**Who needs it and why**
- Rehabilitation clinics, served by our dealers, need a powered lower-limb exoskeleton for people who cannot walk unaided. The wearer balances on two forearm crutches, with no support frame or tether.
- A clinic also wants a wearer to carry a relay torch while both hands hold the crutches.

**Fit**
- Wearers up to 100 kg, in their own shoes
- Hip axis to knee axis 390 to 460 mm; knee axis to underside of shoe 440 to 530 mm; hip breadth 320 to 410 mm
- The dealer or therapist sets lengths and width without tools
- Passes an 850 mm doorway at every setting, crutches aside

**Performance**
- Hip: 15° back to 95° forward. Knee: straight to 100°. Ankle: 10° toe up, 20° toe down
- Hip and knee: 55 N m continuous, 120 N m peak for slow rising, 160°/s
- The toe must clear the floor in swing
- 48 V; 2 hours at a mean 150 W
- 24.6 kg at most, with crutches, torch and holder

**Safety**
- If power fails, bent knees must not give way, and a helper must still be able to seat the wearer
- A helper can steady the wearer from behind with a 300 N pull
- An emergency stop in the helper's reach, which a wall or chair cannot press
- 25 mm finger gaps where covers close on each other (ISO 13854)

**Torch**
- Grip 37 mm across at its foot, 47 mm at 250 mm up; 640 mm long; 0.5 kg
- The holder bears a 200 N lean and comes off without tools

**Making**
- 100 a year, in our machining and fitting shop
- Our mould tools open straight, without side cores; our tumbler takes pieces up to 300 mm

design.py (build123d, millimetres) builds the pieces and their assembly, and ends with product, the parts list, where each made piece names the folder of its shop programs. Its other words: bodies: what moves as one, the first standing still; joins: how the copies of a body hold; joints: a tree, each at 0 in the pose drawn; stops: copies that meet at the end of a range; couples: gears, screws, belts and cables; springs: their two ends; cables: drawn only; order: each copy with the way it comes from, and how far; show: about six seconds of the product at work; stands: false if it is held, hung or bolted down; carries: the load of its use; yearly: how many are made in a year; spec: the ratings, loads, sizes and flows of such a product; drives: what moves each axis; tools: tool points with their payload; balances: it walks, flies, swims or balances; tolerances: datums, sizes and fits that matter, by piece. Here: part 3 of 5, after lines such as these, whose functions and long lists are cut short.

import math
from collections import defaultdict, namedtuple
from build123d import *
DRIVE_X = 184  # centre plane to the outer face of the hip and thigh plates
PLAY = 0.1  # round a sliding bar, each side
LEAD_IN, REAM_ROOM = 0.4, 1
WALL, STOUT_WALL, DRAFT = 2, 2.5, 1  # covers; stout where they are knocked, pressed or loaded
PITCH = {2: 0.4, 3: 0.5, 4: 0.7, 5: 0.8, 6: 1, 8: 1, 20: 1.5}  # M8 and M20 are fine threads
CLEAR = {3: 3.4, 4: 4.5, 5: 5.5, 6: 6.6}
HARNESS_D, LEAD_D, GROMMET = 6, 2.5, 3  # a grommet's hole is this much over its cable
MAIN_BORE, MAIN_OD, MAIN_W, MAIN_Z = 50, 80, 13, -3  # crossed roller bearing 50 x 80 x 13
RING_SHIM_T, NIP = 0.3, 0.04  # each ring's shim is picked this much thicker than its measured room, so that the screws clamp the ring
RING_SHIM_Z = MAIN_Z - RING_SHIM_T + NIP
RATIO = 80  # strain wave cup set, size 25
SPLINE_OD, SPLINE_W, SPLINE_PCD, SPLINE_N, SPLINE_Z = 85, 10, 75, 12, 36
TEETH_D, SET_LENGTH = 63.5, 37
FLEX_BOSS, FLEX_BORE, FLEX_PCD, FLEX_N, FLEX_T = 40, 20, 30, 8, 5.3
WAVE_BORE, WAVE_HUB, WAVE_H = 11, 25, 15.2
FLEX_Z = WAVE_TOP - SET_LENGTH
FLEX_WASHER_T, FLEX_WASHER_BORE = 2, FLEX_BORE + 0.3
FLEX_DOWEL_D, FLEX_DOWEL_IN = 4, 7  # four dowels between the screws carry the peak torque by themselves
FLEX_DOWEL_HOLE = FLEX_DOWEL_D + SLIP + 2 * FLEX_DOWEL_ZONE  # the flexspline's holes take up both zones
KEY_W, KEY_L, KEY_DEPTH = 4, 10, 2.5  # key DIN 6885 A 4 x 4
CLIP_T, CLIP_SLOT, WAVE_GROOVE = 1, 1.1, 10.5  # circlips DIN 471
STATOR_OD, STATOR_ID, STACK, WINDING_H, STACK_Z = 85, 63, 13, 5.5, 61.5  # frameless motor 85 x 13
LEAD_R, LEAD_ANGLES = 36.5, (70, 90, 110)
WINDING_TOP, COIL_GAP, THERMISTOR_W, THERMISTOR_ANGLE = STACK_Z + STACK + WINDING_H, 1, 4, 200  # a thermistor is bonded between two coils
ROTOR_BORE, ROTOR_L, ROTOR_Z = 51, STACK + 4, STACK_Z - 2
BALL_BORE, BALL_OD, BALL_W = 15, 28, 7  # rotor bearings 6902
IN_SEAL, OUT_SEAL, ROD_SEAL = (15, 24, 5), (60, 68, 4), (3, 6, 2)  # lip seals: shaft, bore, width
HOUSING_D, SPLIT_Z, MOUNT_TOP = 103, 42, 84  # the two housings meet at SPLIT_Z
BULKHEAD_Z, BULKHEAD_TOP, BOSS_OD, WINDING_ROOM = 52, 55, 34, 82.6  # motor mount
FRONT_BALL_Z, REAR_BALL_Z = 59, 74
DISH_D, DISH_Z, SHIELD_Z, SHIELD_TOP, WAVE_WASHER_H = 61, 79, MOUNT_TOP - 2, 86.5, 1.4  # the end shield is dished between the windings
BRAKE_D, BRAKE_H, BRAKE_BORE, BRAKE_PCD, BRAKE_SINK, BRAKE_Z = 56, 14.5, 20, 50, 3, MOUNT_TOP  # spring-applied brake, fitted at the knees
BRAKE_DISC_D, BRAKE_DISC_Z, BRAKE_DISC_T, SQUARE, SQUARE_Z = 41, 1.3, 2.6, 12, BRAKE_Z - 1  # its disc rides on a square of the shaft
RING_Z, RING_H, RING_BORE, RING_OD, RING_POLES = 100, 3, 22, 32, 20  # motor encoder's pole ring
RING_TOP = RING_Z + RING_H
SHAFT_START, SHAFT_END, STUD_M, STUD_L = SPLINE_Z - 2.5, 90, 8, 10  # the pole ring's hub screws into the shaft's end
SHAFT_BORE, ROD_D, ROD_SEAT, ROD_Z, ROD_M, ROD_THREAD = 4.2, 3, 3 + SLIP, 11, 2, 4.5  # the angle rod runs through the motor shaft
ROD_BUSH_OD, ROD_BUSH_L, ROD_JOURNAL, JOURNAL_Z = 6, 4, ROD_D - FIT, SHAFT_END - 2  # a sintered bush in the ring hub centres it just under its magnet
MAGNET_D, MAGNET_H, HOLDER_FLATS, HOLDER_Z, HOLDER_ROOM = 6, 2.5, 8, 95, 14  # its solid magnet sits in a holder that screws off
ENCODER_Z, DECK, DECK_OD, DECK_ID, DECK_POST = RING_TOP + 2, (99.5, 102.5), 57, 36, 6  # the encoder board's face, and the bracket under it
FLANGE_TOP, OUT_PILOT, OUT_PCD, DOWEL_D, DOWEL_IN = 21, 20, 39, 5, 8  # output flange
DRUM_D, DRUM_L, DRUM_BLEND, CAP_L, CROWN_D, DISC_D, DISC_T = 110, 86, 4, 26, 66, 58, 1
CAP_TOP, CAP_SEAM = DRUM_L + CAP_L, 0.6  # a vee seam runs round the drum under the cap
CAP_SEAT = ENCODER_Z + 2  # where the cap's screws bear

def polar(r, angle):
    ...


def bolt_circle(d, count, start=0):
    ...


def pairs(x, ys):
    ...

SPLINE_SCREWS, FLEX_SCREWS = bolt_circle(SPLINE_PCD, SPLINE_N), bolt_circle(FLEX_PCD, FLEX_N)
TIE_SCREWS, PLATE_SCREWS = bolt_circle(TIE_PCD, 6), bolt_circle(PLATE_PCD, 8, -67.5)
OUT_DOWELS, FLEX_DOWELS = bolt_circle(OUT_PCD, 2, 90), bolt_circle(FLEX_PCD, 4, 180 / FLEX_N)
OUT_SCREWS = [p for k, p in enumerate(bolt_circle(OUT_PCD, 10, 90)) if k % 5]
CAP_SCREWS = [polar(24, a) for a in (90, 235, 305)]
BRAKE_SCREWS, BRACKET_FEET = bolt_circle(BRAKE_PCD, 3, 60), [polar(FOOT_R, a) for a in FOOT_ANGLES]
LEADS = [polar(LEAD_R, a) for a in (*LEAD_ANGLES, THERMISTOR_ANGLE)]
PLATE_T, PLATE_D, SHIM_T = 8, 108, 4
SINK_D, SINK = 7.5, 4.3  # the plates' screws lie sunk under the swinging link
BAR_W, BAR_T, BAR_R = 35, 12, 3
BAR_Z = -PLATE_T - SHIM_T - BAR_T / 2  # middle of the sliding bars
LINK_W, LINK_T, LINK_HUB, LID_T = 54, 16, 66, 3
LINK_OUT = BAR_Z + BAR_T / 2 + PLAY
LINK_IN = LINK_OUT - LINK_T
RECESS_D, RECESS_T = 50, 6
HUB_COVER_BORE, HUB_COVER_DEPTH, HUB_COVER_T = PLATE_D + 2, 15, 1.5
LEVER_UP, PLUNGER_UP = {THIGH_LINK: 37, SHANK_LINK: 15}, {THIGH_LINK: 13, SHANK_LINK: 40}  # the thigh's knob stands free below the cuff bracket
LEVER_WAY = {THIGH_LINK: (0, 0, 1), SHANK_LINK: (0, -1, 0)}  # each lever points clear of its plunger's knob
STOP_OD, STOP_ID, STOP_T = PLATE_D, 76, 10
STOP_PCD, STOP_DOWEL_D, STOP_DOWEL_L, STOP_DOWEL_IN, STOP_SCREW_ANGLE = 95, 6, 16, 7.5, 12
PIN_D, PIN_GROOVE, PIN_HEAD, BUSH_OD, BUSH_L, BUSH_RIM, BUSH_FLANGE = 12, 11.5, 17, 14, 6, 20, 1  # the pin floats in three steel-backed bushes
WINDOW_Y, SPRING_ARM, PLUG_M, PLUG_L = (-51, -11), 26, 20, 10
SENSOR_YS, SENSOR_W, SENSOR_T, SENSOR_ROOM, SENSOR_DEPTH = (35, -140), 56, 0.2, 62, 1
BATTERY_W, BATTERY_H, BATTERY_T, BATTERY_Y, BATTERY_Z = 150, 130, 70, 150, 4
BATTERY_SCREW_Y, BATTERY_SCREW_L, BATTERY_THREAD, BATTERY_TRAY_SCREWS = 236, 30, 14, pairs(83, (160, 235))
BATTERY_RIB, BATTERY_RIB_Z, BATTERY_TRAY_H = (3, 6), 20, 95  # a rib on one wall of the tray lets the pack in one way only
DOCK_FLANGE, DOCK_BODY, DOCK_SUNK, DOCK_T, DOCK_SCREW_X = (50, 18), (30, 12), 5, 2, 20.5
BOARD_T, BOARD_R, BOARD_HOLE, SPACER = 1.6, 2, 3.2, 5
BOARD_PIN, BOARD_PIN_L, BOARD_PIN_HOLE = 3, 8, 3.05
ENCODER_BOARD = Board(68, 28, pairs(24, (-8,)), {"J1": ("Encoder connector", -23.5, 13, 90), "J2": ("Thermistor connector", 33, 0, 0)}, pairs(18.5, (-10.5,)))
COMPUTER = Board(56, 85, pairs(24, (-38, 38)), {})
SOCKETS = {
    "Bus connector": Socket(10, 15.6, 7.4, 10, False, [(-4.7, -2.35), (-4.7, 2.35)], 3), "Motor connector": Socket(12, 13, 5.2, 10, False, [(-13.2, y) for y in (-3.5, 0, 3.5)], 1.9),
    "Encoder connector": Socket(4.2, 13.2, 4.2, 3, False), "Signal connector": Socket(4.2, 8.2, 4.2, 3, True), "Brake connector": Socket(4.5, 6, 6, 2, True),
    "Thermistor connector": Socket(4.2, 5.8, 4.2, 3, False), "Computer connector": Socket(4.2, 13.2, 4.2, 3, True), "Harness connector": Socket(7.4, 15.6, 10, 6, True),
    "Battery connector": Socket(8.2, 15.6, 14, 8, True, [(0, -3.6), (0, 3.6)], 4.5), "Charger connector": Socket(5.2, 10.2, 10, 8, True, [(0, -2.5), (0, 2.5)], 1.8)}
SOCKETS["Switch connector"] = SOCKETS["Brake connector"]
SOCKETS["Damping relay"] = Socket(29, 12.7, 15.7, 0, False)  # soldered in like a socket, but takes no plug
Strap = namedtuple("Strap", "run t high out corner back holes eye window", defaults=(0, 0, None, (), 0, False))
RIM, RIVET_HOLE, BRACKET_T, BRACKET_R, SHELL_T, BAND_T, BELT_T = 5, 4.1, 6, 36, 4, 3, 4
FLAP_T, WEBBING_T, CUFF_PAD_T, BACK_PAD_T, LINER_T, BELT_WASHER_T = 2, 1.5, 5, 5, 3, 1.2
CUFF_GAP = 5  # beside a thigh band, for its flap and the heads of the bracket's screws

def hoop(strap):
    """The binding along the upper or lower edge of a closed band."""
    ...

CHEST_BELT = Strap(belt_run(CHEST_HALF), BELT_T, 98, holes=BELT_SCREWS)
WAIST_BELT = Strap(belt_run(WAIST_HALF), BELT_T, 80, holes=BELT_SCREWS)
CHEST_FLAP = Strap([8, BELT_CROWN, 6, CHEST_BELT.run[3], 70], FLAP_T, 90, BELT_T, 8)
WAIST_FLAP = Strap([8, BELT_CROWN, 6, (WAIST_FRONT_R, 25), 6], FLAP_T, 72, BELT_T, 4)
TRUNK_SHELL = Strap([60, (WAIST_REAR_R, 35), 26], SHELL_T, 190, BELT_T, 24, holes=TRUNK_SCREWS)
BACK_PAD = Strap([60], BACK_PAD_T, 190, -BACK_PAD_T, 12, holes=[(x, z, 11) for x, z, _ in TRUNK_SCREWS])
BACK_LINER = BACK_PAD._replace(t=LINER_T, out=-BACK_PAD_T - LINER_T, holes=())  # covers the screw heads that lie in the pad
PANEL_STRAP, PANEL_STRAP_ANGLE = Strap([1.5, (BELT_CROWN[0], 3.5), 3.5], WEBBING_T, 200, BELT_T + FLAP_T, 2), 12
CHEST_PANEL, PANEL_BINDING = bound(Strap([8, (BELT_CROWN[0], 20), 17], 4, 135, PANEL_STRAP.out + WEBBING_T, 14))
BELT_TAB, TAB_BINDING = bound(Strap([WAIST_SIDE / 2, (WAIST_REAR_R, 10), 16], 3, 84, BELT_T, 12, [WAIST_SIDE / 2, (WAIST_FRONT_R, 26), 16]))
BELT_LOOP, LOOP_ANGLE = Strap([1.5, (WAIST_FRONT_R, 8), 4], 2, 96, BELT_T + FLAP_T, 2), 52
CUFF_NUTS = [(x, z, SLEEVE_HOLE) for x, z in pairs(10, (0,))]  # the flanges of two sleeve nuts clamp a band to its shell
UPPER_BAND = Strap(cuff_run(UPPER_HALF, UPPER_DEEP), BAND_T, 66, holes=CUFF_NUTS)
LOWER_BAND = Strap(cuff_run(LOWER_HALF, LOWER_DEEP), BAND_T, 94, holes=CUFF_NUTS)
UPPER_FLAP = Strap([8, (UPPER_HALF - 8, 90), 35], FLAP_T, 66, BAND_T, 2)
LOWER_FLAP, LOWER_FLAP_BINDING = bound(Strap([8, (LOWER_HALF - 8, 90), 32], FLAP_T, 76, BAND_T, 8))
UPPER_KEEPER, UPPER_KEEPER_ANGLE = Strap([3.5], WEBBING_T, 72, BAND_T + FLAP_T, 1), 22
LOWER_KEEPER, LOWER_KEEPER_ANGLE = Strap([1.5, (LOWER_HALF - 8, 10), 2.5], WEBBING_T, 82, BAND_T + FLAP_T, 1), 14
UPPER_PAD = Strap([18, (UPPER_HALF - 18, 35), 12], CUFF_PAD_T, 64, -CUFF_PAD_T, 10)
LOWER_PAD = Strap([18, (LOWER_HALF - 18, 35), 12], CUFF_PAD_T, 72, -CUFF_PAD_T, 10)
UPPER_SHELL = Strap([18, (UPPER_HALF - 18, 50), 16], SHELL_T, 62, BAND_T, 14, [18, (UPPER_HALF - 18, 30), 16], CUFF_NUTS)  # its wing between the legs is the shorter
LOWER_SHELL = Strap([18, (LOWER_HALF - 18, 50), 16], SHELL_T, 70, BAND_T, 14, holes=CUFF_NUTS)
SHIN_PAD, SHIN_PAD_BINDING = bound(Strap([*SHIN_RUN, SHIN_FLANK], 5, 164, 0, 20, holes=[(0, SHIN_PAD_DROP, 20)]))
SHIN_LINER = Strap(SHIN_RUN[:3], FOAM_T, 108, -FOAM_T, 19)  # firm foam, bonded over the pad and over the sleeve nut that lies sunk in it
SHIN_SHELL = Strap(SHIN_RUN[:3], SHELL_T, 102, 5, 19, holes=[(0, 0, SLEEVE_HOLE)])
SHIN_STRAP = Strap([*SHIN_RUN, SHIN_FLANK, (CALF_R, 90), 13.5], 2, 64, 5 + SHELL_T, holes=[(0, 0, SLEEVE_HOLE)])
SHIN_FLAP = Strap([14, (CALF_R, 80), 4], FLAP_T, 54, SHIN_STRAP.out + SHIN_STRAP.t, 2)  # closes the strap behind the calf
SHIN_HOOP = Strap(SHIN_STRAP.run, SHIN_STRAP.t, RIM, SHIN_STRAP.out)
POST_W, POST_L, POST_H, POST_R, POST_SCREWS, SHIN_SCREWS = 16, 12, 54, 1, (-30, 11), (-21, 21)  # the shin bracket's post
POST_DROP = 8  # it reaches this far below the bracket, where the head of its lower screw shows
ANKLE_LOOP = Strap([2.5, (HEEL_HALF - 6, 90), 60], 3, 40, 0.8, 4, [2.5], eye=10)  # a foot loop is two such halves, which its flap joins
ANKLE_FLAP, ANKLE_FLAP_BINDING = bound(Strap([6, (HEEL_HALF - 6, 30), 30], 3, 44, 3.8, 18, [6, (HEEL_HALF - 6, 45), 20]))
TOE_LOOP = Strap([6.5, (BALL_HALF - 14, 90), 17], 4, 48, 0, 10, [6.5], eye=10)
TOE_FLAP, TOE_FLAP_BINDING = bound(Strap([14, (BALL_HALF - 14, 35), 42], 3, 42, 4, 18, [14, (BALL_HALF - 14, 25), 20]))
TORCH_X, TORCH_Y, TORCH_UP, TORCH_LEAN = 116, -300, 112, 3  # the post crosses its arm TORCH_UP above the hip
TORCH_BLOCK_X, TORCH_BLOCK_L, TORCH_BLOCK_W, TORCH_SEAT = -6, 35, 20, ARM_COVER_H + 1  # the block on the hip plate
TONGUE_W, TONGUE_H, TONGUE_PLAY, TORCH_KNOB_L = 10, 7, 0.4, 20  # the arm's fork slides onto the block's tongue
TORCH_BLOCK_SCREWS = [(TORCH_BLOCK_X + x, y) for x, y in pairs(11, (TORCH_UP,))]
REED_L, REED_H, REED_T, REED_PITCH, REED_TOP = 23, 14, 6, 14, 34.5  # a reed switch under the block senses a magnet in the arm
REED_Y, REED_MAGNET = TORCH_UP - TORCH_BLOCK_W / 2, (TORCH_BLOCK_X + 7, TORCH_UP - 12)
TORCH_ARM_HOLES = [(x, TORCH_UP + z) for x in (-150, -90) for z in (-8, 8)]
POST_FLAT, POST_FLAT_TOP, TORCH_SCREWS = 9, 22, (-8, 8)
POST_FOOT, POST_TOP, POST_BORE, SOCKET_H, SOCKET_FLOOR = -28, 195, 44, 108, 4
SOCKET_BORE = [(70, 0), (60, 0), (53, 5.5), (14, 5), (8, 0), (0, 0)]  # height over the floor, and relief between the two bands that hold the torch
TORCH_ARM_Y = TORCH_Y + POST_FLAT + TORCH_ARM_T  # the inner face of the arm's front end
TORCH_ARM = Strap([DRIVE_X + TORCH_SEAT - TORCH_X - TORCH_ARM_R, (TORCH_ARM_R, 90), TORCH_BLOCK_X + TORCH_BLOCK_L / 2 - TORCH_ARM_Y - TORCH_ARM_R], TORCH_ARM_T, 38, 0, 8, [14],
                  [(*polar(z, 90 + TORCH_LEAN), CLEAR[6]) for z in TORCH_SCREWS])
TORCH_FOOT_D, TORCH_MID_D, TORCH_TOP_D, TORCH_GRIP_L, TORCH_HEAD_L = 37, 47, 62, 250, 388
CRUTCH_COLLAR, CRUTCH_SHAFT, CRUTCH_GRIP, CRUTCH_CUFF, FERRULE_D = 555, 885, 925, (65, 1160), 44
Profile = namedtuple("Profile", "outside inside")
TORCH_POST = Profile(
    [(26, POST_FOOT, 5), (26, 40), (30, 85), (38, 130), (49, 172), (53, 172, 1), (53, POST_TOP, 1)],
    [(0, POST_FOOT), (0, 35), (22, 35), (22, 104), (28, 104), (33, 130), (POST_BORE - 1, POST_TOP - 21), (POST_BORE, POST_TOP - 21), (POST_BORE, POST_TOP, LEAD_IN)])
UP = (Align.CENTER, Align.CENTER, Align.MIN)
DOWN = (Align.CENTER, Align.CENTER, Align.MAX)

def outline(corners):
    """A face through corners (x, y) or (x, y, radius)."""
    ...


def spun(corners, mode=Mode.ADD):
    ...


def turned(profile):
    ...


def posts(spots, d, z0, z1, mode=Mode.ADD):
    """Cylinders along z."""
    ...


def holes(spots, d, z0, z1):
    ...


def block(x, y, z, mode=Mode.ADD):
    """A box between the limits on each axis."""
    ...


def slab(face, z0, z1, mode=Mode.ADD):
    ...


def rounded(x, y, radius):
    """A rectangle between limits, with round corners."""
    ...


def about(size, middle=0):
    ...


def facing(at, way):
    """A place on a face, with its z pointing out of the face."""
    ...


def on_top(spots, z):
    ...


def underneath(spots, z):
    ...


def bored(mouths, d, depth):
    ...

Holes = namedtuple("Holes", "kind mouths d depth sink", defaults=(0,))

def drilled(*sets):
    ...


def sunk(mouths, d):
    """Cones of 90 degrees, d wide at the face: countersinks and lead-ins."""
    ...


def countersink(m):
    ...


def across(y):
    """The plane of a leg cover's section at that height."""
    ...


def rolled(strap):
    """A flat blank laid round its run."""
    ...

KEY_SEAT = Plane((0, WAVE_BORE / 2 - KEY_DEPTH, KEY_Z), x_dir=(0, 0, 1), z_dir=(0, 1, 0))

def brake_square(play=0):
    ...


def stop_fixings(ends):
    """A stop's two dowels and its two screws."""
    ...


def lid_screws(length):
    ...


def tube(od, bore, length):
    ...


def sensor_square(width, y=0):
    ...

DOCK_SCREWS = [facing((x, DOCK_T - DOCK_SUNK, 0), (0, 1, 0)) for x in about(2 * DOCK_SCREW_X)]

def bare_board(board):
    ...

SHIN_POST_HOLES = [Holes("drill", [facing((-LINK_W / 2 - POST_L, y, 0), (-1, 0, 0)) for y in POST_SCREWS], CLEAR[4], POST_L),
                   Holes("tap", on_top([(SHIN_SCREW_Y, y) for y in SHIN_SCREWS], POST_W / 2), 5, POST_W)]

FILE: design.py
def make_shin_post():
    with BuildPart() as post:
        with BuildSketch(across(POST_H / 2)), Locations((-(LINK_W + POST_L) / 2, 0)):
            RectangleRounded(POST_L, POST_W, POST_R)
        extrude(amount=POST_H + POST_DROP)
        drilled(*SHIN_POST_HOLES)
    return post.part


def make_chest_belt():
    return rolled(CHEST_BELT)


def make_chest_binding():
    return rolled(hoop(CHEST_BELT))


def make_waist_belt():
    return rolled(WAIST_BELT)


def make_waist_binding():
    return rolled(hoop(WAIST_BELT))


def make_chest_flap():
    return rolled(CHEST_FLAP)


def make_waist_flap():
    return rolled(WAIST_FLAP)


def make_trunk_shell():
    return rolled(TRUNK_SHELL)


def make_back_pad():
    return rolled(BACK_PAD)


def make_back_liner():
    return rolled(BACK_LINER)


def make_panel_strap():
    return rolled(PANEL_STRAP)


def make_chest_panel():
    return rolled(CHEST_PANEL)


def make_panel_binding():
    return rolled(PANEL_BINDING)


def make_belt_tab():
    return rolled(BELT_TAB)


def make_tab_binding():
    return rolled(TAB_BINDING)


def make_belt_loop():
    return rolled(BELT_LOOP)


def make_upper_band():
    return rolled(UPPER_BAND)


def make_upper_binding():
    return rolled(hoop(UPPER_BAND))


def make_upper_flap():
    return rolled(UPPER_FLAP)


def make_upper_keeper():
    return rolled(UPPER_KEEPER)


def make_upper_pad():
    return rolled(UPPER_PAD)


def make_upper_shell():
    return rolled(UPPER_SHELL)


def make_lower_band():
    return rolled(LOWER_BAND)


def make_lower_binding():
    return rolled(hoop(LOWER_BAND))


def make_lower_flap():
    return rolled(LOWER_FLAP)


def make_lower_flap_binding():
    return rolled(LOWER_FLAP_BINDING)


def make_lower_keeper():
    return rolled(LOWER_KEEPER)


def make_lower_pad():
    return rolled(LOWER_PAD)


def make_lower_shell():
    return rolled(LOWER_SHELL)


def make_shin_pad():
    return rolled(SHIN_PAD)


def make_shin_pad_binding():
    return rolled(SHIN_PAD_BINDING)


def make_shin_liner():
    return rolled(SHIN_LINER)


def make_shin_shell():
    return rolled(SHIN_SHELL)


def make_shin_strap():
    return rolled(SHIN_STRAP)


def make_shin_strap_binding():
    return rolled(SHIN_HOOP)


def make_shin_flap():
    return rolled(SHIN_FLAP)


def make_ankle_loop():
    return rolled(ANKLE_LOOP)


def make_ankle_flap():
    return rolled(ANKLE_FLAP)


def make_ankle_flap_binding():
    return rolled(ANKLE_FLAP_BINDING)


def make_toe_loop():
    return rolled(TOE_LOOP)


def make_toe_flap():
    return rolled(TOE_FLAP)


def make_toe_flap_binding():
    return rolled(TOE_FLAP_BINDING)


# ================================================================ torch holder
def torch_block_outline(play=0):
    return rounded(about(TORCH_BLOCK_L + 2 * play, TORCH_BLOCK_X), about(TORCH_BLOCK_W + 2 * play, TORCH_UP), POST_R + play)


REED_SCREWS = [facing((x, REED_Y, REED_TOP - REED_H + 4), (0, -1, 0)) for x in about(REED_PITCH, TORCH_BLOCK_X)]
TORCH_BLOCK_HOLES = [Holes("blind tap", on_top([(TORCH_BLOCK_X, TORCH_UP)], TORCH_SEAT + TONGUE_H), 6, TORCH_KNOB_L + 1),
                     Holes("blind tap", underneath(TORCH_BLOCK_SCREWS, 0), 6, 15), Holes("blind tap", REED_SCREWS, 3, 6)]


def make_torch_block():
    with BuildPart() as piece:
        slab(torch_block_outline(), 0, TORCH_SEAT)
        block(about(TORCH_BLOCK_L, TORCH_BLOCK_X), about(TONGUE_W, TORCH_UP), (TORCH_SEAT, TORCH_SEAT + TONGUE_H))
        drilled(*TORCH_BLOCK_HOLES)
    return piece.part


def torch_fork():
    """The slot, centred on the arm's rear end, and the holes ahead of it. The slot's round end stops on the tongue's corners."""
    wide = TONGUE_W + TONGUE_PLAY
    with BuildSketch() as sketch:
        SlotCenterToCenter(2 * TORCH_BLOCK_L - math.sqrt(wide ** 2 - TONGUE_W ** 2), wide)
        with Locations((-TORCH_BLOCK_X - TORCH_BLOCK_L / 2, -TORCH_UP)), Locations(REED_MAGNET, *TORCH_ARM_HOLES):
            Circle(MAGNET_D / 2 + PLAY)
    return sketch.sketch


def make_torch_arm():
    with BuildPart() as arm:
        add(rolled(TORCH_ARM))
        extrude(Plane.YZ * Pos(TORCH_BLOCK_X + TORCH_BLOCK_L / 2 - TORCH_ARM_Y, 0) * torch_fork(), amount=DRIVE_X, mode=Mode.SUBTRACT)
    return arm.part


TORCH_POST_HOLES = Holes("blind tap", [facing((0, POST_FLAT, z), (0, 1, 0)) for z in TORCH_SCREWS], 6, 14)


def make_torch_post():
    with BuildPart() as post:
        turned(TORCH_POST)
        block(about(40), (POST_FLAT, 20), (POST_FOOT, POST_FLAT_TOP), Mode.SUBTRACT)
        drilled(TORCH_POST_HOLES)
    return post.part


def make_torch_socket():
    """A cup with a slanted rim; the torch's foot sits in its taper."""
    high, foot = SOCKET_H + 20, TORCH_FOOT_D / 2 + 0.3
    taper = (TORCH_MID_D - TORCH_FOOT_D) / 2 / TORCH_GRIP_L
    with BuildPart() as socket:
        spun([(0, 0), (POST_BORE / 2 - 3, 0), (POST_BORE / 2 - 3, -20), (POST_BORE / 2 - 0.15, -20, 0.8), (POST_BORE / 2 - 0.15, 0), (26.5, 0), (28.5, 55, 200), (37, high),
              (33, high), *((foot + up * taper + relief, SOCKET_FLOOR + up) for up, relief in SOCKET_BORE), (0, SOCKET_FLOOR)])
        split(bisect_by=Plane((0, 0, SOCKET_H), z_dir=(0.3, -0.3, 1)), keep=Keep.BOTTOM)
    return socket.part


# ================================================================ bought units
def make_circular_spline():
    with BuildPart() as ring:
        Cylinder(SPLINE_OD / 2, SPLINE_W, align=UP)
        chamfer(ring.edges().filter_by(GeomType.CIRCLE), 0.8)
        Hole(TEETH_D / 2 + 0.1)
        holes(SPLINE_SCREWS, CLEAR[4], 0, SPLINE_W)
    return ring.part


def make_flexspline():
    r, b, low = TEETH_D / 2 - 0.22, FLEX_BOSS / 2, FLEX_Z - SPLINE_Z
    with BuildPart() as cup:
        spun([(FLEX_BORE / 2, low), (b, low), (b, low + 0.4), (r - 3, low + 0.4), (r - 0.4, low + 3), (r - 0.4, -0.8), (r, 0), (r, SPLINE_W), (r - 1.15, SPLINE_W),
              (r - 1.15, low + 3.4), (r - 3.4, low + 1.15), (b, low + 1.15), (b, low + FLEX_T), (FLEX_BORE / 2, low + FLEX_T)])
        holes(FLEX_SCREWS, CLEAR[4], low, low + FLEX_T)
        holes(FLEX_DOWELS, FLEX_DOWEL_HOLE, low, low + FLEX_T)
    return cup.part


def make_wave_generator():
    with BuildPart() as plug:
        Cylinder(0.475 * TEETH_D, SPLINE_W - 0.3, align=UP)
        spun([(24.2, 5), (27.8, 5), (27.8, SPLINE_W), (24.2, SPLINE_W)], Mode.SUBTRACT)  # the gap between the thin bearing's races
        Cylinder(WAVE_HUB / 2, WAVE_H, align=UP)
        Hole(WAVE_BORE / 2)
        sunk([Pos(0, 0, WAVE_H)], WAVE_BORE + 2 * LEAD_IN)
        block(about(KEY_W), (0, WAVE_BORE / 2 + 1.8), (0, WAVE_H), Mode.SUBTRACT)
    return plug.part


def make_main_bearing_outer():
    r, track, mid = MAIN_OD / 2, 32.4, MAIN_W / 2
    with BuildPart() as ring:
        spun([(track, 0), (r - 0.6, 0), (r, 0.6), (r, MAIN_W - 0.6), (r - 0.6, MAIN_W), (track, MAIN_W), (track, mid + 3.5), (track + 3.5, mid), (track, mid - 3.5)])
    return ring.part


def make_main_bearing_inner():
    r, track, mid = MAIN_BORE / 2, 31.9, MAIN_W / 2
    with BuildPart() as ring:
        spun([(r, 0.6), (r + 0.6, 0), (track, 0), (track, mid - 3.75), (track + 3.75, mid), (track, mid + 3.75), (track, MAIN_W), (r + 0.6, MAIN_W), (r, MAIN_W - 0.6)])
    return ring.part


def make_outer_ring_shim():
    return tube(MAIN_OD, 70, RING_SHIM_T)


def make_inner_ring_shim():
    return tube(62, MAIN_BORE + 0.05, RING_SHIM_T)


def bearing_ring(od, bore, track, mode):
    with BuildPart() as ring:
        add(tube(od, bore, BALL_W))
        chamfer(ring.edges().filter_by(GeomType.CIRCLE), 0.3)
        with Locations((0, 0, BALL_W / 2)):
            Torus(9.6, track, mode=mode)
    return ring.part


def make_rotor_bearing_outer():
    return bearing_ring(BALL_OD, 19.6, 0.55, Mode.SUBTRACT)


def make_rotor_bearing_inner():
    return bearing_ring(19.2, BALL_BORE, 0.5, Mode.ADD)


def make_stator_stack():
    with BuildPart() as stack:
        Cylinder(STATOR_OD / 2, STACK, align=UP)
        Hole(STATOR_ID / 2)
        with PolarLocations(STATOR_ID / 2, 18):
            Box(2.4, 1.2, STACK, align=UP, mode=Mode.SUBTRACT)  # slot mouths
    return stack.part


def make_stator_windings():
    inner, outer = STATOR_ID / 2 + 1.3, STATOR_OD / 2 - 2.2
    with BuildPart() as windings:
        for root, way in ((0, -1), (STACK, 1)):
            tip = root + way * WINDING_H
            spun([(inner, root), (outer, root), (outer, tip - way * 1.6), (outer - 1.6, tip), (inner + 1.6, tip), (inner, tip - way * 1.6)])
            with Locations((0, 0, tip)), PolarLocations(LEAD_R, 18):
                Box(10, COIL_GAP, 8, mode=Mode.SUBTRACT)  # between the coils
    return windings.part


def make_winding_thermistor():
    with BuildPart() as bead:
        Box(THERMISTOR_W, COIL_GAP, THERMISTOR_W, align=DOWN)
    return bead.part


def make_motor_rotor():
    outer = STATOR_ID / 2 - 0.6
    with BuildPart() as rotor, Locations((0, 0, STACK / 2)):
        Cylinder(outer, ROTOR_L)
        Hole(ROTOR_BORE / 2)
        with PolarLocations(outer, 20):
            Box(6, 0.5, ROTOR_L, mode=Mode.SUBTRACT)  # between the magnets
    return rotor.part


def make_brake_body():
    """Pressure plate, armature and coil housing; the springs inside clamp the disc until the coil is fed."""
    with BuildPart() as body:
        turned(Profile([(BRAKE_D, 0, LEAD_IN), (BRAKE_D, BRAKE_H, LEAD_IN)], [(BRAKE_BORE, 0), (BRAKE_BORE, BRAKE_H)]))
        holes([(0, 0)], BRAKE_DISC_D + 2, BRAKE_DISC_Z - 0.05, BRAKE_DISC_Z + BRAKE_DISC_T + 0.05)
        holes(BRAKE_SCREWS, CLEAR[3], 0, BRAKE_H)
        holes(BRAKE_SCREWS, 7, BRAKE_H - BRAKE_SINK, BRAKE_H)
    return body.part


def make_brake_disc():
    with BuildPart() as disc:
        posts([(0, 0)], BRAKE_DISC_D, BRAKE_DISC_Z, BRAKE_DISC_Z + BRAKE_DISC_T)
        slab(brake_square(PLAY), 0, BRAKE_H, Mode.SUBTRACT)
    return disc.part


def lip_seal(shaft, bore, width):
    r, room = shaft / 2, (bore - shaft) / 2
    section = [(0.9, 0), (1, 0.1), (1, 0.9), (0.9, 1), (0.72, 1), (0.72, 0.28), (0.4, 0.28), (0.4, 0.95), (0.23, 0.95), (0, 0.72), (0.2, 0.28), (0.22, 0)]
    with BuildPart() as seal:
        spun([(r + a * room, b * width) for a, b in section])
    return seal.part


def make_output_seal():
    return lip_seal(*OUT_SEAL)


def make_motor_seal():
    return lip_seal(*IN_SEAL)


def make_rod_seal():
    return lip_seal(*ROD_SEAL)


def make_o_ring():
    with BuildPart() as ring:
        Torus(SPLINE_OD / 2 + 0.5, 0.5)
    return ring.part


def make_wave_washer():
    wave = WAVE_WASHER_H / 2  # with its thickness, it stands 0.3 higher than its room
    rims = [Edge.make_spline([(*polar(r, a), wave + polar(wave, 3 * a)[0]) for a in range(0, 360, 10)], periodic=True) for r in (11.5, 13.8)]
    with BuildPart() as washer:
        extrude(Face.make_surface_from_curves(*rims), amount=0.3, dir=(0, 0, 1))
    return washer.part


def make_key():
    with BuildPart() as key:
        with BuildSketch():
            SlotOverall(KEY_L, KEY_W)
        extrude(amount=KEY_W)
    return key.part


def circlip(groove_d):
    r = groove_d / 2
    with BuildPart() as ring:
        with BuildSketch():
            with Locations((0, 0.4)):
                Circle(r + 1.4)
            Rectangle(8.4, r + 3.3, align=(Align.CENTER, Align.MAX))
            Circle(r + 3.3, mode=Mode.INTERSECT)
            Circle(r, mode=Mode.SUBTRACT)
            Rectangle(2.4, r + 4, align=(Align.CENTER, Align.MAX), mode=Mode.SUBTRACT)
            with Locations(*pairs(2.7, (-r - 1.2,))):
                Circle(0.75, mode=Mode.SUBTRACT)
        extrude(amount=CLIP_T)
    return ring.part


def make_shaft_circlip():
    return circlip(WAVE_GROOVE)


def make_pin_circlip():
    return circlip(PIN_GROOVE)


def make_pole_ring():
    with BuildPart() as ring:
        add(tube(RING_OD, RING_BORE, RING_H))
        chamfer(ring.edges().filter_by(GeomType.CIRCLE), 0.3)
    return ring.part


def grommet(bore, hole, wall):
    """A head outside the wall, and a barb behind it."""
    tip = -wall - 1.5
    with BuildPart() as bush:
        turned(Profile([(hole - 0.4, tip), (hole + 1.2, -wall), (hole, -wall), (hole, 0), (hole + 3, 0), (hole + 3, 1.5, 0.5)], [(bore, tip), (bore, 1.5, 0.4)]))
    return bush.part


def make_lead_bush():
    return grommet(3, CLEAR[4], SHIELD_TOP - SHIELD_Z)


def make_harness_grommet():
    return grommet(HARNESS_D, HARNESS_D + GROMMET, WALL)


def make_lead_grommet():
    return grommet(LEAD_D, LEAD_D + GROMMET, WALL)


def disc_magnet(d, high):
    with BuildPart() as magnet:
        Cylinder(d / 2, high, align=UP)
    return magnet.part


def make_angle_magnet():
    return disc_magnet(MAGNET_D, MAGNET_H)


def make_holder_magnet():
    return disc_magnet(MAGNET_D, MAGNET_D)


def make_holder_switch():
    with BuildPart() as switch:
        block(about(REED_L, TORCH_BLOCK_X), (REED_Y - REED_T, REED_Y), (REED_TOP - REED_H, REED_TOP))
        bored([mouth * Pos(0, 0, REED_T) for mouth in REED_SCREWS], CLEAR[3], REED_T)
    return switch.part


def make_ankle_bush():
    with BuildPart() as bush:
        turned(Profile([(BUSH_OD, -BUSH_L, 0.5), (BUSH_OD, 0), (BUSH_RIM, 0), (BUSH_RIM, BUSH_FLANGE)], [(PIN_D, -BUSH_L), (PIN_D, BUSH_FLANGE, 0.3)]))
    return bush.part


def plain_bush(od, bore, length, lead_in):
    with BuildPart() as bush:
        add(tube(od, bore, length))
        chamfer(bush.edges().filter_by(GeomType.CIRCLE), lead_in)
    return bush.part


def make_eye_bush():
    return plain_bush(BUSH_OD, PIN_D, BAR_T, 0.3)


def make_rod_bush():
    return plain_bush(ROD_BUSH_OD, ROD_D, ROD_BUSH_L, 0.2)


def make_spring_plug():
    with BuildPart() as plug:
        turned(Profile([(PLUG_M, -PLUG_L, 0.8), (PLUG_M, 0, 0.5)], [(0, -PLUG_L), (0, 0)]))
        with BuildSketch():
            RegularPolygon(5, 6, major_radius=False)
        extrude(amount=-5, mode=Mode.SUBTRACT)
    return plug.part


LEVER_STUD, PLUNGER_THREAD, PLUNGER_TRAVEL = 25, 9, 4


def make_clamping_lever():
    with BuildPart() as lever:
        for x, z, wide, high in ((0, 14, 8.6, 7), (14, 17, 7.6, 6), (29, 24, 9, 6), (45, 27, 9.6, 5.6)):
            with BuildSketch(Plane((x, 0, z), x_dir=(0, 1, 0), z_dir=(1, 0, 0))):
                Ellipse(wide / 2, high / 2)
        loft()
        turned(Profile([(6, -LEVER_STUD, 0.6), (6, 0), (10, 0), (10, 4), (14, 4), (12.4, 20, 1)], [(0, -LEVER_STUD), (0, 20)]))
    return lever.part


def make_plunger_body():
    with BuildPart() as body:
        Cylinder(4, PLUNGER_THREAD, align=DOWN)
        with BuildSketch():
            RegularPolygon(5, 6, major_radius=False)
        extrude(amount=5)
        Hole(2.03)
    return body.part


def make_plunger_pin():
    tip = -PLUNGER_THREAD - PLUNGER_TRAVEL
    with BuildPart() as pin:
        spun([(0, tip), (1.7, tip), (2, tip + 0.3), (2, 5), (5.5, 5), (5.5, 11), (9, 15), (9, 21, 3), (0, 22)])
    return pin.part


def make_sole_sensor():
    with BuildPart() as sensor:
        slab(sensor_square(SENSOR_W), 0, SENSOR_T)
    return sensor.part


def connector(name):
    """A board socket with its keyed, latching plug in it; the mouth is at x = 0."""
    deep, wide, high, plug, upright, *_ = SOCKETS[name]
    with BuildPart() as pair:
        if upright:
            block(about(deep), about(wide), (0, high))
            block(about(deep - 1), about(wide - 1.5), (high, high + plug))
            block((0, deep / 2 + 0.8), about(wide / 3), (high / 2, high + plug))
        else:
            block((-deep, 0), about(wide), (0, high))
            block((0, plug), about(wide - 1.5), (0.5, high - 0.5))
            block((-deep / 2, plug), about(wide / 3), (high / 2, high + 0.8))
    return pair.part


def make_bus_connector():
    return connector("Bus connector")


def make_motor_connector():
    return connector("Motor connector")


def make_encoder_connector():
    return connector("Encoder connector")

def make_thermistor_connector():
    return connector("Thermistor connector")


def make_signal_connector():
    return connector("Signal connector")


def make_computer_connector():
    return connector("Computer connector")


def make_harness_connector():
    return connector("Harness connector")


def make_battery_connector():
    return connector("Battery connector")


def make_charger_connector():
    return connector("Charger connector")


def make_switch_connector():
    return connector("Switch connector")


def make_brake_connector():
    return connector("Brake connector")


def make_damping_relay():
    deep, wide, high, *_ = SOCKETS["Damping relay"]
    with BuildPart() as relay:
        block((-deep, 0), about(wide), (0, high))
    return relay.part


def make_computer():
    with BuildPart() as computer:
        add(bare_board(COMPUTER))
        block(about(30), about(30, 10), (BOARD_T, 5))
        for x in range(-14, 15, 4):  # heat sink
            block(about(1.2, x), about(30, 10), (5, 12))
        block(about(5, 22), about(14, -20), (BOARD_T, 9))  # socket for supply and CAN
        block(about(16, -10), about(14, -25), (BOARD_T, 4))  # radio
    return computer.part


def make_battery():
    with BuildPart() as pack:
        block(about(BATTERY_W), (0, BATTERY_H), (0, BATTERY_T))
        fillet(pack.edges().filter_by(Axis.Y), 5)
        fillet(pack.edges().group_by(Axis.Y)[-1], 3)
        block(about(80), (BATTERY_H - 10, BATTERY_H - 4), (BATTERY_T - 10, BATTERY_T), Mode.SUBTRACT)  # finger grip
        block((BATTERY_W / 2 - BATTERY_RIB[0] - 0.5, BATTERY_W), (0, BATTERY_TRAY_H + 2), about(BATTERY_RIB[1] + 1, BATTERY_RIB_Z), Mode.SUBTRACT)  # keyway
        for x in (-8, 8):
            block(about(1.2, x), (0, 10), about(8.4, BATTERY_T / 2), Mode.SUBTRACT)
        bored([Pos(0, BATTERY_SCREW_Y - BATTERY_Y, BATTERY_T)], 6, BATTERY_THREAD)
    return pack.part


def make_battery_dock():
    with BuildPart() as dock:
        block(about(DOCK_FLANGE[0]), (-DOCK_SUNK, DOCK_T - DOCK_SUNK), about(DOCK_FLANGE[1]))
        block(about(DOCK_BODY[0]), (-10, 0), about(DOCK_BODY[1]))
        bored(DOCK_SCREWS, CLEAR[3], DOCK_T)
        for x in (-8, 8):
            block(about(1.2, x), (0, 9), about(8))
    return dock.part


def make_thumb_screw():
    with BuildPart() as screw:
        turned(Profile([(6, -BATTERY_SCREW_L, 0.6), (6, 0), (12, 0), (12, 10), (24, 10, 0.5), (24, 15, 0.5)], [(0, -BATTERY_SCREW_L), (0, 15)]))
    return screw.part


def make_torch_screw():
    with BuildPart() as screw:
        turned(Profile([(6, -TORCH_KNOB_L, 0.6), (6, 0), (24, 0, 0.5), (24, 5, 0.5)], [(0, -TORCH_KNOB_L), (0, 5)]))
    return screw.part


def make_stop_button():
    with BuildPart() as body:
        spun([(0, -13), (11, -13), (11, 0), (14.75, 0), (14.75, 11, 1.2), (9.15, 11), (9.15, 5), (0, 5)])
    return body.part


def make_stop_button_head():
    with BuildPart() as head:
        spun([(0, 10.2), (9, 10.2), (9, 20), (20, 20, 1.5), (20, 39, 9.5), (0, 39)])
    return head.part


def make_stop_button_nut():
    with BuildPart() as nut:
        posts([(0, 0)], 29, -8, -2)
        Hole(11)
        holes(bolt_circle(29, 12), 2.9, -8, -2)
    return nut.part


def make_stop_contacts():
    with BuildPart() as contacts:
        slab(rounded(about(29.5), about(29.5), 2), -19, -13)
        for x in (-5, 5):
            block(about(9.7, x), about(38), (-47, -19))
    return contacts.part


def make_rocker_switch():
    with BuildPart() as switch:
        Box(19, 12.7, 11, align=DOWN)
        Box(21, 15, 2, align=UP)
        extrude(Plane.XZ * outline([(-8.3, 2), (8.3, 2), (8.3, 5.1), (-8.3, 3)]), amount=5, both=True)
        for x in (-3.5, 3.5):
            block(about(0.8, x), about(4.8), (-17.1, -11))
    return switch.part


def make_charging_socket():
    with BuildPart() as socket:
        spun([(0, -13), (3.25, -13), (3.25, -8), (4, -8), (4, 0), (5, 0), (5, 2), (2.8, 2), (2.8, -7), (1, -7), (1, 1), (0, 1)])
    return socket.part


def make_socket_nut():
    with BuildPart() as nut:
        with BuildSketch():
            RegularPolygon(6.5, 6, major_radius=False)
        extrude(amount=4)
        Hole(4)
    return nut.part


def make_sleeve_nut():
    with BuildPart() as nut:
        turned(Profile([(9, -5.5, 0.3), (9, 0), (18, 0), (18, 1.5, 0.5)], [(6, -5.5), (6, 1.5)]))
    return nut.part


def make_torch_handle():
    with BuildPart() as handle:
        Cone(TORCH_FOOT_D / 2, TORCH_MID_D / 2, TORCH_GRIP_L, align=UP)
        with Locations(facing((-TORCH_MID_D / 2 - 3, 0, 145), (-1, 0, 0))):
            Cylinder(5, 10, align=DOWN)  # gas knob
    return handle.part


def make_torch_head():
    with BuildPart() as head:
        spun([(0, 0), (TORCH_MID_D / 2, 0), (TORCH_TOP_D / 2, TORCH_HEAD_L), (TORCH_TOP_D / 2 - 1.5, TORCH_HEAD_L), (TORCH_MID_D / 2 - 1.5, 3), (0, 3)])
        bored([facing((*polar(TORCH_TOP_D / 2, a), 272), (*polar(1, a), 0)) for a in range(15, 360, 60)], 18, 10)  # air holes
    return head.part


def make_crutch_tip():
    with BuildPart() as tip:
        spun([(0, 0), (FERRULE_D / 2, 0), (FERRULE_D / 2 + 1, 18, 8), (17, 45, 20), (15, 72, 3), (9.5, 72), (9.5, 20), (0, 20)])
    return tip.part


def make_crutch_shaft():
    with BuildPart() as shaft:
        turned(Profile([(19, 20), (19, CRUTCH_COLLAR - 20), (27, CRUTCH_COLLAR - 20, 2), (27, CRUTCH_COLLAR + 10, 2), (23, CRUTCH_COLLAR + 10), (23, CRUTCH_SHAFT - 50)],
                       [(16, 20), (16, CRUTCH_SHAFT - 50)]))
        with Locations(facing((0, 0, CRUTCH_SHAFT - 115), (1, 0, 0))):
            Cylinder(4, 33)  # spring pin that sets the length
    return shaft.part


GRIP_PLACE = facing((0, 0, CRUTCH_GRIP), (0, -1, -0.1))
GRIP_L, ARM_CUFF_R, ARM_CUFF_T, CUFF_RIVET_D, CUFF_RIVET_ANGLE = 100, 40, 5, 7, 115


def make_crutch_handle():
    """Socket, hand grip, stem and open forearm cuff, with a rivet head on each wing."""
    y, z = CRUTCH_CUFF
    lean = Vector(0, y + 40, z - CRUTCH_GRIP).normalized()
    cuff = Pos(0, 43, 0) * Rot(0, 0, 180) * rolled(Strap([3, (ARM_CUFF_R, 135), 14], ARM_CUFF_T, 40, 0, 12))
    place = Location(Plane((0, y, z), x_dir=(1, 0, 0), z_dir=lean))
    with BuildPart() as handle:
        turned(Profile([(27, CRUTCH_SHAFT - 50, 1.5), (32, CRUTCH_GRIP + 18, 6)], [(0, CRUTCH_SHAFT - 50), (0, CRUTCH_GRIP + 18)]))
        revolve(GRIP_PLACE * (Plane.XZ * outline([(0, 0), (14, 0), (18, 50, 80), (16, GRIP_L - 16), (23, GRIP_L - 10, 2), (23, GRIP_L, 4), (0, GRIP_L)])), GRIP_PLACE.z_axis)
        loft([Pos(0, 2, CRUTCH_GRIP) * rounded(about(22), about(20), 8), place * Pos(0, 51, 10) * rounded(about(26), about(14), 6)])
        add(place * cuff)
        wings = [place * Pos(3 * side, 3) * Rot(0, 0, -side * CUFF_RIVET_ANGLE) for side in (-1, 1)]
        with Locations(*[wing * facing((0, ARM_CUFF_R + ARM_CUFF_T, -10), (0, 1, 0)) for wing in wings]):
            Cone(CUFF_RIVET_D / 2 + 1, CUFF_RIVET_D / 2 - 1, 3)
    return handle.part


def make_crutch_button():
    with BuildPart() as button:
        Cylinder(11, 3, align=UP)
        fillet(button.edges().group_by(Axis.Z)[-1], 2)
    return button.part


# ================================================================ fasteners
CAP_HEAD, BUTTON_HEAD = {3: 5.5, 4: 7, 5: 8.5, 6: 10}, {3: 5.7, 4: 7.6, 5: 9.5, 6: 10.5}


def make_fastener(name):
    """A standard screw, pin or rivet, by its name."""
    kind, size = name.split()
    d, length = map(float, size.lstrip("M").split("x"))
    r, tip = d / 2, min(0.12 * d, 0.6)
    shank = [(0, -length), (r - tip, -length), (r, tip - length)]
    with BuildPart() as piece:
        if kind == "ISO4762":
            spun([*shank, (r, 0), (CAP_HEAD[d] / 2, 0), (CAP_HEAD[d] / 2, 0.9 * d), (CAP_HEAD[d] / 2 - 0.1 * d, d), (0, d)])
        elif kind == "ISO7380":
            head = BUTTON_HEAD[d] / 2
            spun([*shank, (r, 0), (head, 0), (head, 0.08 * d), (0.8 * head, 0.55 * d, 0.45 * d), (0, 0.55 * d)])
        elif kind == "ISO10642":
            spun([*shank, (r, r - countersink(d) / 2), (countersink(d) / 2, 0), (0, 0)])
        elif kind == "TAPPING":
            spun([(0, -length), (0.3, -length), (r, 2.3 - length), (r, 0), (2.75, 0), (2.75, 1.4), (1.8, 2.4), (0, 2.4)])
        elif kind == "ISO2338":
            spun([(0, 0), (r - 0.5, 0), (r, 0.5), (r, length - 0.5), (r - 0.5, length), (0, length)])
        else:
            spun([(0, -length - 2.4), (3.5, -length - 2.4, 2.3), (3.5, -length), (r, -length), (r, 0), (3.5, 0), (3.5, 2.4, 2.3), (0, 2.4)])
        if kind not in ("ISO2338", "RIVET"):
            with BuildSketch(piece.faces().sort_by(Axis.Z)[-1]):
                RegularPolygon((0.4 if kind == "ISO4762" else 0.3) * d, 6, major_radius=False)
            extrude(amount=-0.35 * d, mode=Mode.SUBTRACT)
    return piece.part


def hardened_dowel(d, length):
    with BuildPart() as pin:
        Cylinder(d / 2, length, align=UP)
        chamfer(pin.edges().filter_by(GeomType.CIRCLE), d / 10)
    return pin.part


def make_stop_dowel():
    return hardened_dowel(STOP_DOWEL_D, STOP_DOWEL_L)


def make_board_dowel():
    return hardened_dowel(BOARD_PIN, BOARD_PIN_L)


def make_board_spacer():
    return tube(6, 3.2, SPACER)


def make_belt_washer():
    return tube(20, 5.3, BELT_WASHER_T)


# ================================================================ putting it together
places, members = defaultdict(list), defaultdict(list, pelvis=[])
joins, joints, stops, couples, drives, springs, wiring = [], [], [], [], [], [], []
SIDES = {1: "left", -1: "right"}
HERE = Location()


def point(frame, *at):
    return [round(v, 3) for v in (frame * Pos(*at)).position]


def direction(frame, *way):
    return [round(v, 4) for v in (frame * Pos(*way)).position - frame.position]


def level(z):
    return Pos(0, 0, z)


def joint_frame(side, z):
    return Location(Plane((side * DRIVE_X, 0, z), x_dir=(0, side, 0), z_dir=(side, 0, 0)))


def either_way(side, z):
    """A flat piece, centred on z, that is turned over for the right leg."""
    return level(z) * Rot(0, 90 - 90 * side, 0)


class Group:
    """Pieces that are built together aside. Places, and the moves that take a piece out again, are in the group's frame."""

    def __init__(self, name, frame, body):
        self.name, self.frame, self.body, self.steps = name, frame, body, []

    def place(self, piece, spot, body=None):
        places[piece].append(self.frame * spot)
        copy = f"{piece}-{len(places[piece])}"
        members[body or self.body].append(copy)
        return copy

    def step(self, copies, *moves):
        if len(moves) == 1:
            way = Vector(moves[0])
            self.steps.append({"put": copies, "from": direction(self.frame, way.normalized()), "travel": round(way.length, 1)})
        else:
            self.steps.append({"put": copies, **({"path": [direction(self.frame, move) for move in moves]} if moves else {})})

    def put(self, piece, spot, *moves, body=None, **held):
        """One copy; glue=, press=, snap=, sew= or solder= names what it is joined to."""
        copy = self.place(piece, spot, body)
        self.step([copy], *moves)
        joins.extend([copy, other, how] for how, other in held.items())
        return copy

    def fasten(self, piece, spots, travel=60, body=None, **held):
        """Copies that go in side by side along their axis."""
        copies = [self.place(piece, spot, body) for spot in spots]
        self.step(copies, direction(spots[0], 0, 0, travel))
        joins.extend([copy, other, how] for copy in copies for how, other in held.items())
        return copies

    def take(self, group, *moves):
        self.steps.append({"group": group.name, "steps": group.steps})
        self.step([f"@{group.name}"], *moves)


def joint(name, kind, on, moves, place, **more):
    """A joint along or about the z of a place."""
    joints.append({"name": name, "type": kind, "on": on, "moves": moves, "at": point(place, 0, 0, 0), "axis": direction(place, 0, 0, 1), **more})


OUT, IN = (0, 0, 130), (0, 0, -130)


def build_motor(name, frame, fixed):
    rotor, braked = f"{name} rotor", name.endswith("knee")
    motor, spindle = Group(f"{name} motor", frame, fixed), Group(rotor, frame, rotor)
    shaft = spindle.put("Motor shaft", HERE)
    hub = spindle.put("Rotor hub", HERE, OUT, press=shaft)

    def bearing(z, move):
        """Pressed on by its inner ring, while the shaft's other end can stand on an anvil."""
        rings = [spindle.place("Rotor bearing outer", level(z), fixed), spindle.place("Rotor bearing inner", level(z))]
        spindle.step(rings, move)
        joins.append([rings[1], shaft, "press"])
        return rings[0]

    front_ring = bearing(FRONT_BALL_Z, IN)
    bearing(REAR_BALL_Z, OUT)
    magnets = spindle.put("Motor rotor", level(STACK_Z), IN, glue=hub)
    # Lip seals and plain bushes are sold oversize, and are drawn at the size of their bores
    spindle.put("Rod seal", level(SHAFT_START + ROD_SEAL[2]) * Rot(180, 0, 0), IN, press=shaft)

    mount = motor.put("Motor mount", HERE)
    motor.put("Motor seal", level(BULKHEAD_Z + IN_SEAL[2]) * Rot(180, 0, 0), IN, press=mount)
    stator = [motor.place(piece, level(STACK_Z)) for piece in ("Stator stack", "Stator windings")]
    motor.step(stator, OUT)
    motor.put("Winding thermistor", Rot(0, 0, THERMISTOR_ANGLE) * Pos(LEAD_R, 0, WINDING_TOP), OUT, glue=stator[1])
    joins.extend([[stator[0], mount, "glue"], [front_ring, mount, "glue"]])
    motor.take(spindle, OUT)
    motor.put("Key", Location(KEY_SEAT), (0, 8, 0), IN, body=rotor)
    wave = motor.put("Wave generator", level(SPLINE_Z), IN, body=rotor)
    motor.put("Shaft circlip", level(SPLINE_Z - CLIP_T), IN, body=rotor)
    motor.put("Wave washer", level(REAR_BALL_Z + BALL_W), OUT)
    shield = motor.put("End shield", HERE, OUT)
    motor.fasten("Lead bush", on_top(LEADS, SHIELD_TOP), snap=shield)
    if braked:  # 1.32 N m at the motor holds 105 N m at the knee; a bent knee under a wearer of 100 kg asks 60
        motor.step([motor.place("Brake body", level(BRAKE_Z)), motor.place("Brake disc", level(BRAKE_Z), rotor)], OUT)
        motor.fasten("Cap screw M3x16", on_top(BRAKE_SCREWS, BRAKE_Z + BRAKE_H - BRAKE_SINK))
    ring = Group(f"{name} pole ring", frame, rotor)
    ring_hub = ring.put("Ring hub", HERE)
    ring.put("Rod bush", level(SHAFT_END), OUT, press=ring_hub)
    ring.put("Pole ring", level(RING_Z), OUT, glue=ring_hub)
    motor.take(ring, OUT)
    joint(rotor, "hinge", fixed, rotor, frame)
    # The reducer's ratings; the motor gives them with 1.05 of its 1.4 N m, at 2440 rpm, and 2.3 of its 3.9 N m.
    drives.append({"joint": name, "by": [stator[0], magnets], "rated": 63, "peak": 137, "speed": 183, "brake": braked})
    return motor, wave


def build_drive(name, side, frame, fixed, moving, sense):
    """Reducer, main bearing, motor and encoders. sense: whether the joint's axis points along +x or -x."""
    drive = Group(f"{name} drive", frame, fixed)
    drive.put("Reducer mount", HERE)
    output = Group(f"{name} output", frame, moving)
    flange = output.put("Output flange", HERE)
    output.put("Angle rod", HERE, OUT, glue=flange)
    rings = [output.place("Main bearing outer", level(MAIN_Z), fixed), output.place("Main bearing inner", level(MAIN_Z))]
    output.step(rings, IN)
    joins.append([rings[1], flange, "press"])
    output.put("Inner ring shim", level(RING_SHIM_Z), IN)
    output.put("Seal sleeve", HERE, IN, glue=flange)  # the retaining compound shuts the way under the seal's track
    output.fasten("Dowel 5x16", underneath(OUT_DOWELS, LINK_OUT + DOWEL_IN), press=flange)
    output.fasten("Dowel 4x12", on_top(FLEX_DOWELS, FLEX_Z - FLEX_DOWEL_IN), press=flange)
    drive.take(output, IN)
    cup = drive.put("Flexspline", level(SPLINE_Z), OUT, body=moving)
    drive.put("Flexspline washer", level(FLEX_Z + FLEX_T), OUT, body=moving)
    drive.fasten("Cap screw M4x16", on_top(FLEX_SCREWS, FLEX_Z + FLEX_T + FLEX_WASHER_T), body=moving)
    drive.put("Circular spline", level(SPLINE_Z), OUT)
    drive.fasten("Cap screw M4x16", on_top(SPLINE_SCREWS, SPLINE_Z + SPLINE_W))
    drive.put("O ring", level(SPLIT_Z - 0.4), OUT)
    motor, wave = build_motor(name, frame, fixed)
    drive.take(motor, OUT)
    drive.fasten("Cap screw M4x55", on_top(TIE_SCREWS, SHIELD_TOP))
    magnet = Group(f"{name} angle magnet", frame, moving)
    magnet.put("Angle magnet", level(RING_TOP - MAGNET_H), OUT, glue=magnet.put("Magnet holder", HERE))
    drive.take(magnet, OUT)
    deck = Group(f"{name} encoder bracket", frame, fixed)
    deck.fasten("Board dowel", on_top(ENCODER_BOARD.pins, DECK[0]), press=deck.put("Encoder bracket", HERE))
    drive.take(deck, OUT)
    drive.fasten("Button screw M3x20", on_top(BRACKET_FEET, DECK[1]))
    plugs = fit_board(drive, "Encoder board", ENCODER_BOARD, level(ENCODER_Z + BOARD_T) * Rot(0, 180, 0))
    drive.fasten("Button screw M3x6", on_top(ENCODER_BOARD.holes, ENCODER_Z + BOARD_T))
    couples.append({"follows": f"{name} rotor", "drive": name, "ratio": -RATIO * side * sense, "between": [wave, cup], "unit": True})
    return drive, {"encoder": plugs["J1"], "thermistor": plugs["J2"]}


def fit_board(group, piece, board, spot):
    """A board with its connectors. Gives the place where the cable leaves each plug."""
    bench, plugs = Group(f"{group.name} {piece.lower()}", group.frame * spot, group.body), {}
    card = bench.put(piece, HERE)
    for ref, (name, x, y, angle) in board.sockets.items():
        seat, socket = Pos(x, y, BOARD_T) * Rot(0, 0, angle), SOCKETS[name]
        bench.put(name, seat, OUT, solder=card)
        plugs[ref] = point(spot * seat, *((0, 0, socket.high + socket.plug) if socket.upright else (socket.plug, 0, socket.high / 2)))
    group.take(bench, OUT)
    return plugs


def mount_board(group, piece, board, spot):
    group.fasten("Board spacer", [spot * at for at in on_top(board.holes, 0)])
    plugs = fit_board(group, piece, board, spot * level(SPACER))
    group.fasten("Button screw M3x10", [spot * at for at in on_top(board.holes, SPACER + BOARD_T)])
    return plugs


def mount_drive(group, side, plate, t, drive, stop, ends):
    """The drive on its plate, and the stop on the other face. The controller slows each joint before its end; the stop is for when that fails."""
    dowels, screws = ([(side * x, y) for x, y in spots] for spots in stop_fixings(ends))
    group.fasten("Stop dowel", underneath(dowels, STOP_DOWEL_IN - t), press=plate)
    group.put("Output seal", level(-PLATE_T), IN, press=plate)
    group.put("Outer ring shim", level(RING_SHIM_Z), OUT)
    group.take(drive, OUT)
    group.fasten("Cap screw M4x12", underneath(PLATE_SCREWS, SINK - PLATE_T))
    copy = group.put(stop, either_way(side, -t - STOP_T / 2), IN)
    group.fasten("Cap screw M5x20" if t > PLATE_T else "Cap screw M5x16", underneath(screws, -t - STOP_T))
    return copy


def mount_limb(group, limb, body):
    """The next link on the drive's output."""
    group.take(limb, IN)
    group.fasten("Cap screw M5x20", underneath(OUT_SCREWS, LINK_IN + RECESS_T), body=body)
    group.put("Hub cover", level(LINK_IN + HUB_COVER_DEPTH) * Rot(0, 180, 0), IN, body=body)
    group.fasten("Button screw M4x10", underneath([(0, 0)], LINK_IN - HUB_COVER_T), body=body)


def close_drum(group):
    cap = group.put("End cap", HERE, OUT)
    group.fasten("Button screw M3x8", on_top(CAP_SCREWS, CAP_SEAT))
    group.put("Cap disc", level(CAP_TOP - DISC_T), OUT, glue=cap)  # by peelable tape


def fit_grommet(group, piece, side, mouth, cover):
    at, way = mouth.position, mouth.z_axis.direction
    group.fasten(piece, [facing((side * at.X, at.Y, at.Z), (side * way.X, way.Y, 0))], 20, snap=cover)


def lock_slide(group, name, fixed, moving, bar, wall, lever_mouth, plunger_mouth, place, travel):
    """A fitting slide: the lever's stud clamps the bar, and the plunger stands in one of its holes."""
    lever, pin = f"{name} lever", f"{name} plunger"
    stud = group.fasten("Clamping lever", [lever_mouth * level(LEVER_STUD - wall)], body=lever)[0]
    plunger = [group.place("Plunger body", plunger_mouth, fixed), group.place("Plunger pin", plunger_mouth, pin)]
    group.step(plunger, direction(plunger_mouth, 0, 0, 40))
    joint(lever, "screw", fixed, lever, group.frame * lever_mouth, pitch=PITCH[6], range=[0, 60])
    joint(pin, "slide", fixed, pin, group.frame * plunger_mouth, range=[0, PLUNGER_TRAVEL], holds_by=plunger)
    joint(name, "slide", fixed, moving, place, range=travel, after={lever: 60, pin: PLUNGER_TRAVEL}, holds_by=[stud, bar])


def close_link(group, name, side, length, lid, fixed, moving, bar, travel):
    group.put(lid, level(LINK_OUT), OUT, body=fixed)
    group.fasten("Sunk screw M3x10", on_top(lid_screws(length), LINK_OUT + LID_T), body=fixed)
    mouths = [Location(Plane((side * LINK_W / 2, up - length, BAR_Z), x_dir=LEVER_WAY[length], z_dir=(side, 0, 0))) for up in (LEVER_UP[length], PLUNGER_UP[length])]
    lock_slide(group, name, fixed, moving, bar, (LINK_W - BAR_W) / 2, *mouths, group.frame * facing((0, -length, BAR_Z), (0, -1, 0)), travel)


def end_stops(name, travel, *between):
    stops.extend({"joint": name, "at": end, "between": list(between)} for end in travel)


def sew_band(group, band, binding, strap, spot, move):
    """A band that opens at its seam, with a binding along each edge."""
    copy = group.put(band, spot, move)
    for z in about(strap.high + RIM):
        group.put(binding, spot * level(z), move, sew=copy)
    return copy


def sew_pad(group, pad, binding, spot, move, *onto):
    bench = Group(f"{group.name} {pad.lower()} {len(places[pad]) + 1}", group.frame * spot, group.body)
    copy = bench.put(pad, HERE)
    joins.extend([copy, other, "sew"] for other in onto)
    bench.put(binding, HERE, (0, -150, 0), sew=copy)
    group.take(bench, move)


def round_corner(flat, radius, angle):
    """From the middle of a strap's flat to a place that far round the bend beside it; a negative angle takes the other side."""
    return Pos(math.copysign(flat, angle), radius, 0) * Rot(0, 0, angle) * Pos(0, -radius, 0)


def fit_cuff(group, side, size, body, face_x, z, half, rear, band, screws):
    """Bracket, shell, band and pad of a thigh cuff. The group's frame becomes the cuff's, at the middle of its rear."""
    flank = half + BAND_T + CUFF_GAP
    group.frame, group.body = Pos(side * (face_x - BRACKET_T - flank), rear, z) * Rot(180, 90 - 90 * side, 0), body
    group.put(f"{size} bracket", HERE, (-60, 0, 0))
    group.fasten("Button screw M5x16", [facing((flank, rear + x, 0), (-1, 0, 0)) for x, _ in screws])
    group.put(f"{size} shell", HERE, (-60, 60, 0))
    copy = sew_band(group, f"{size} band", f"{size} binding", band, HERE, (0, 200, 0))
    group.fasten("Sleeve nut", [facing((x, 0, z), (0, 1, 0)) for x, z, _ in CUFF_NUTS])
    group.fasten("Button screw M6x14", [facing((x, -BAND_T - SHELL_T - BRACKET_T, z), (0, -1, 0)) for x, z, _ in CUFF_NUTS])
    group.put(f"{size} pad", HERE, (0, 30, 0), (0, 0, 100), sew=copy)
    return copy
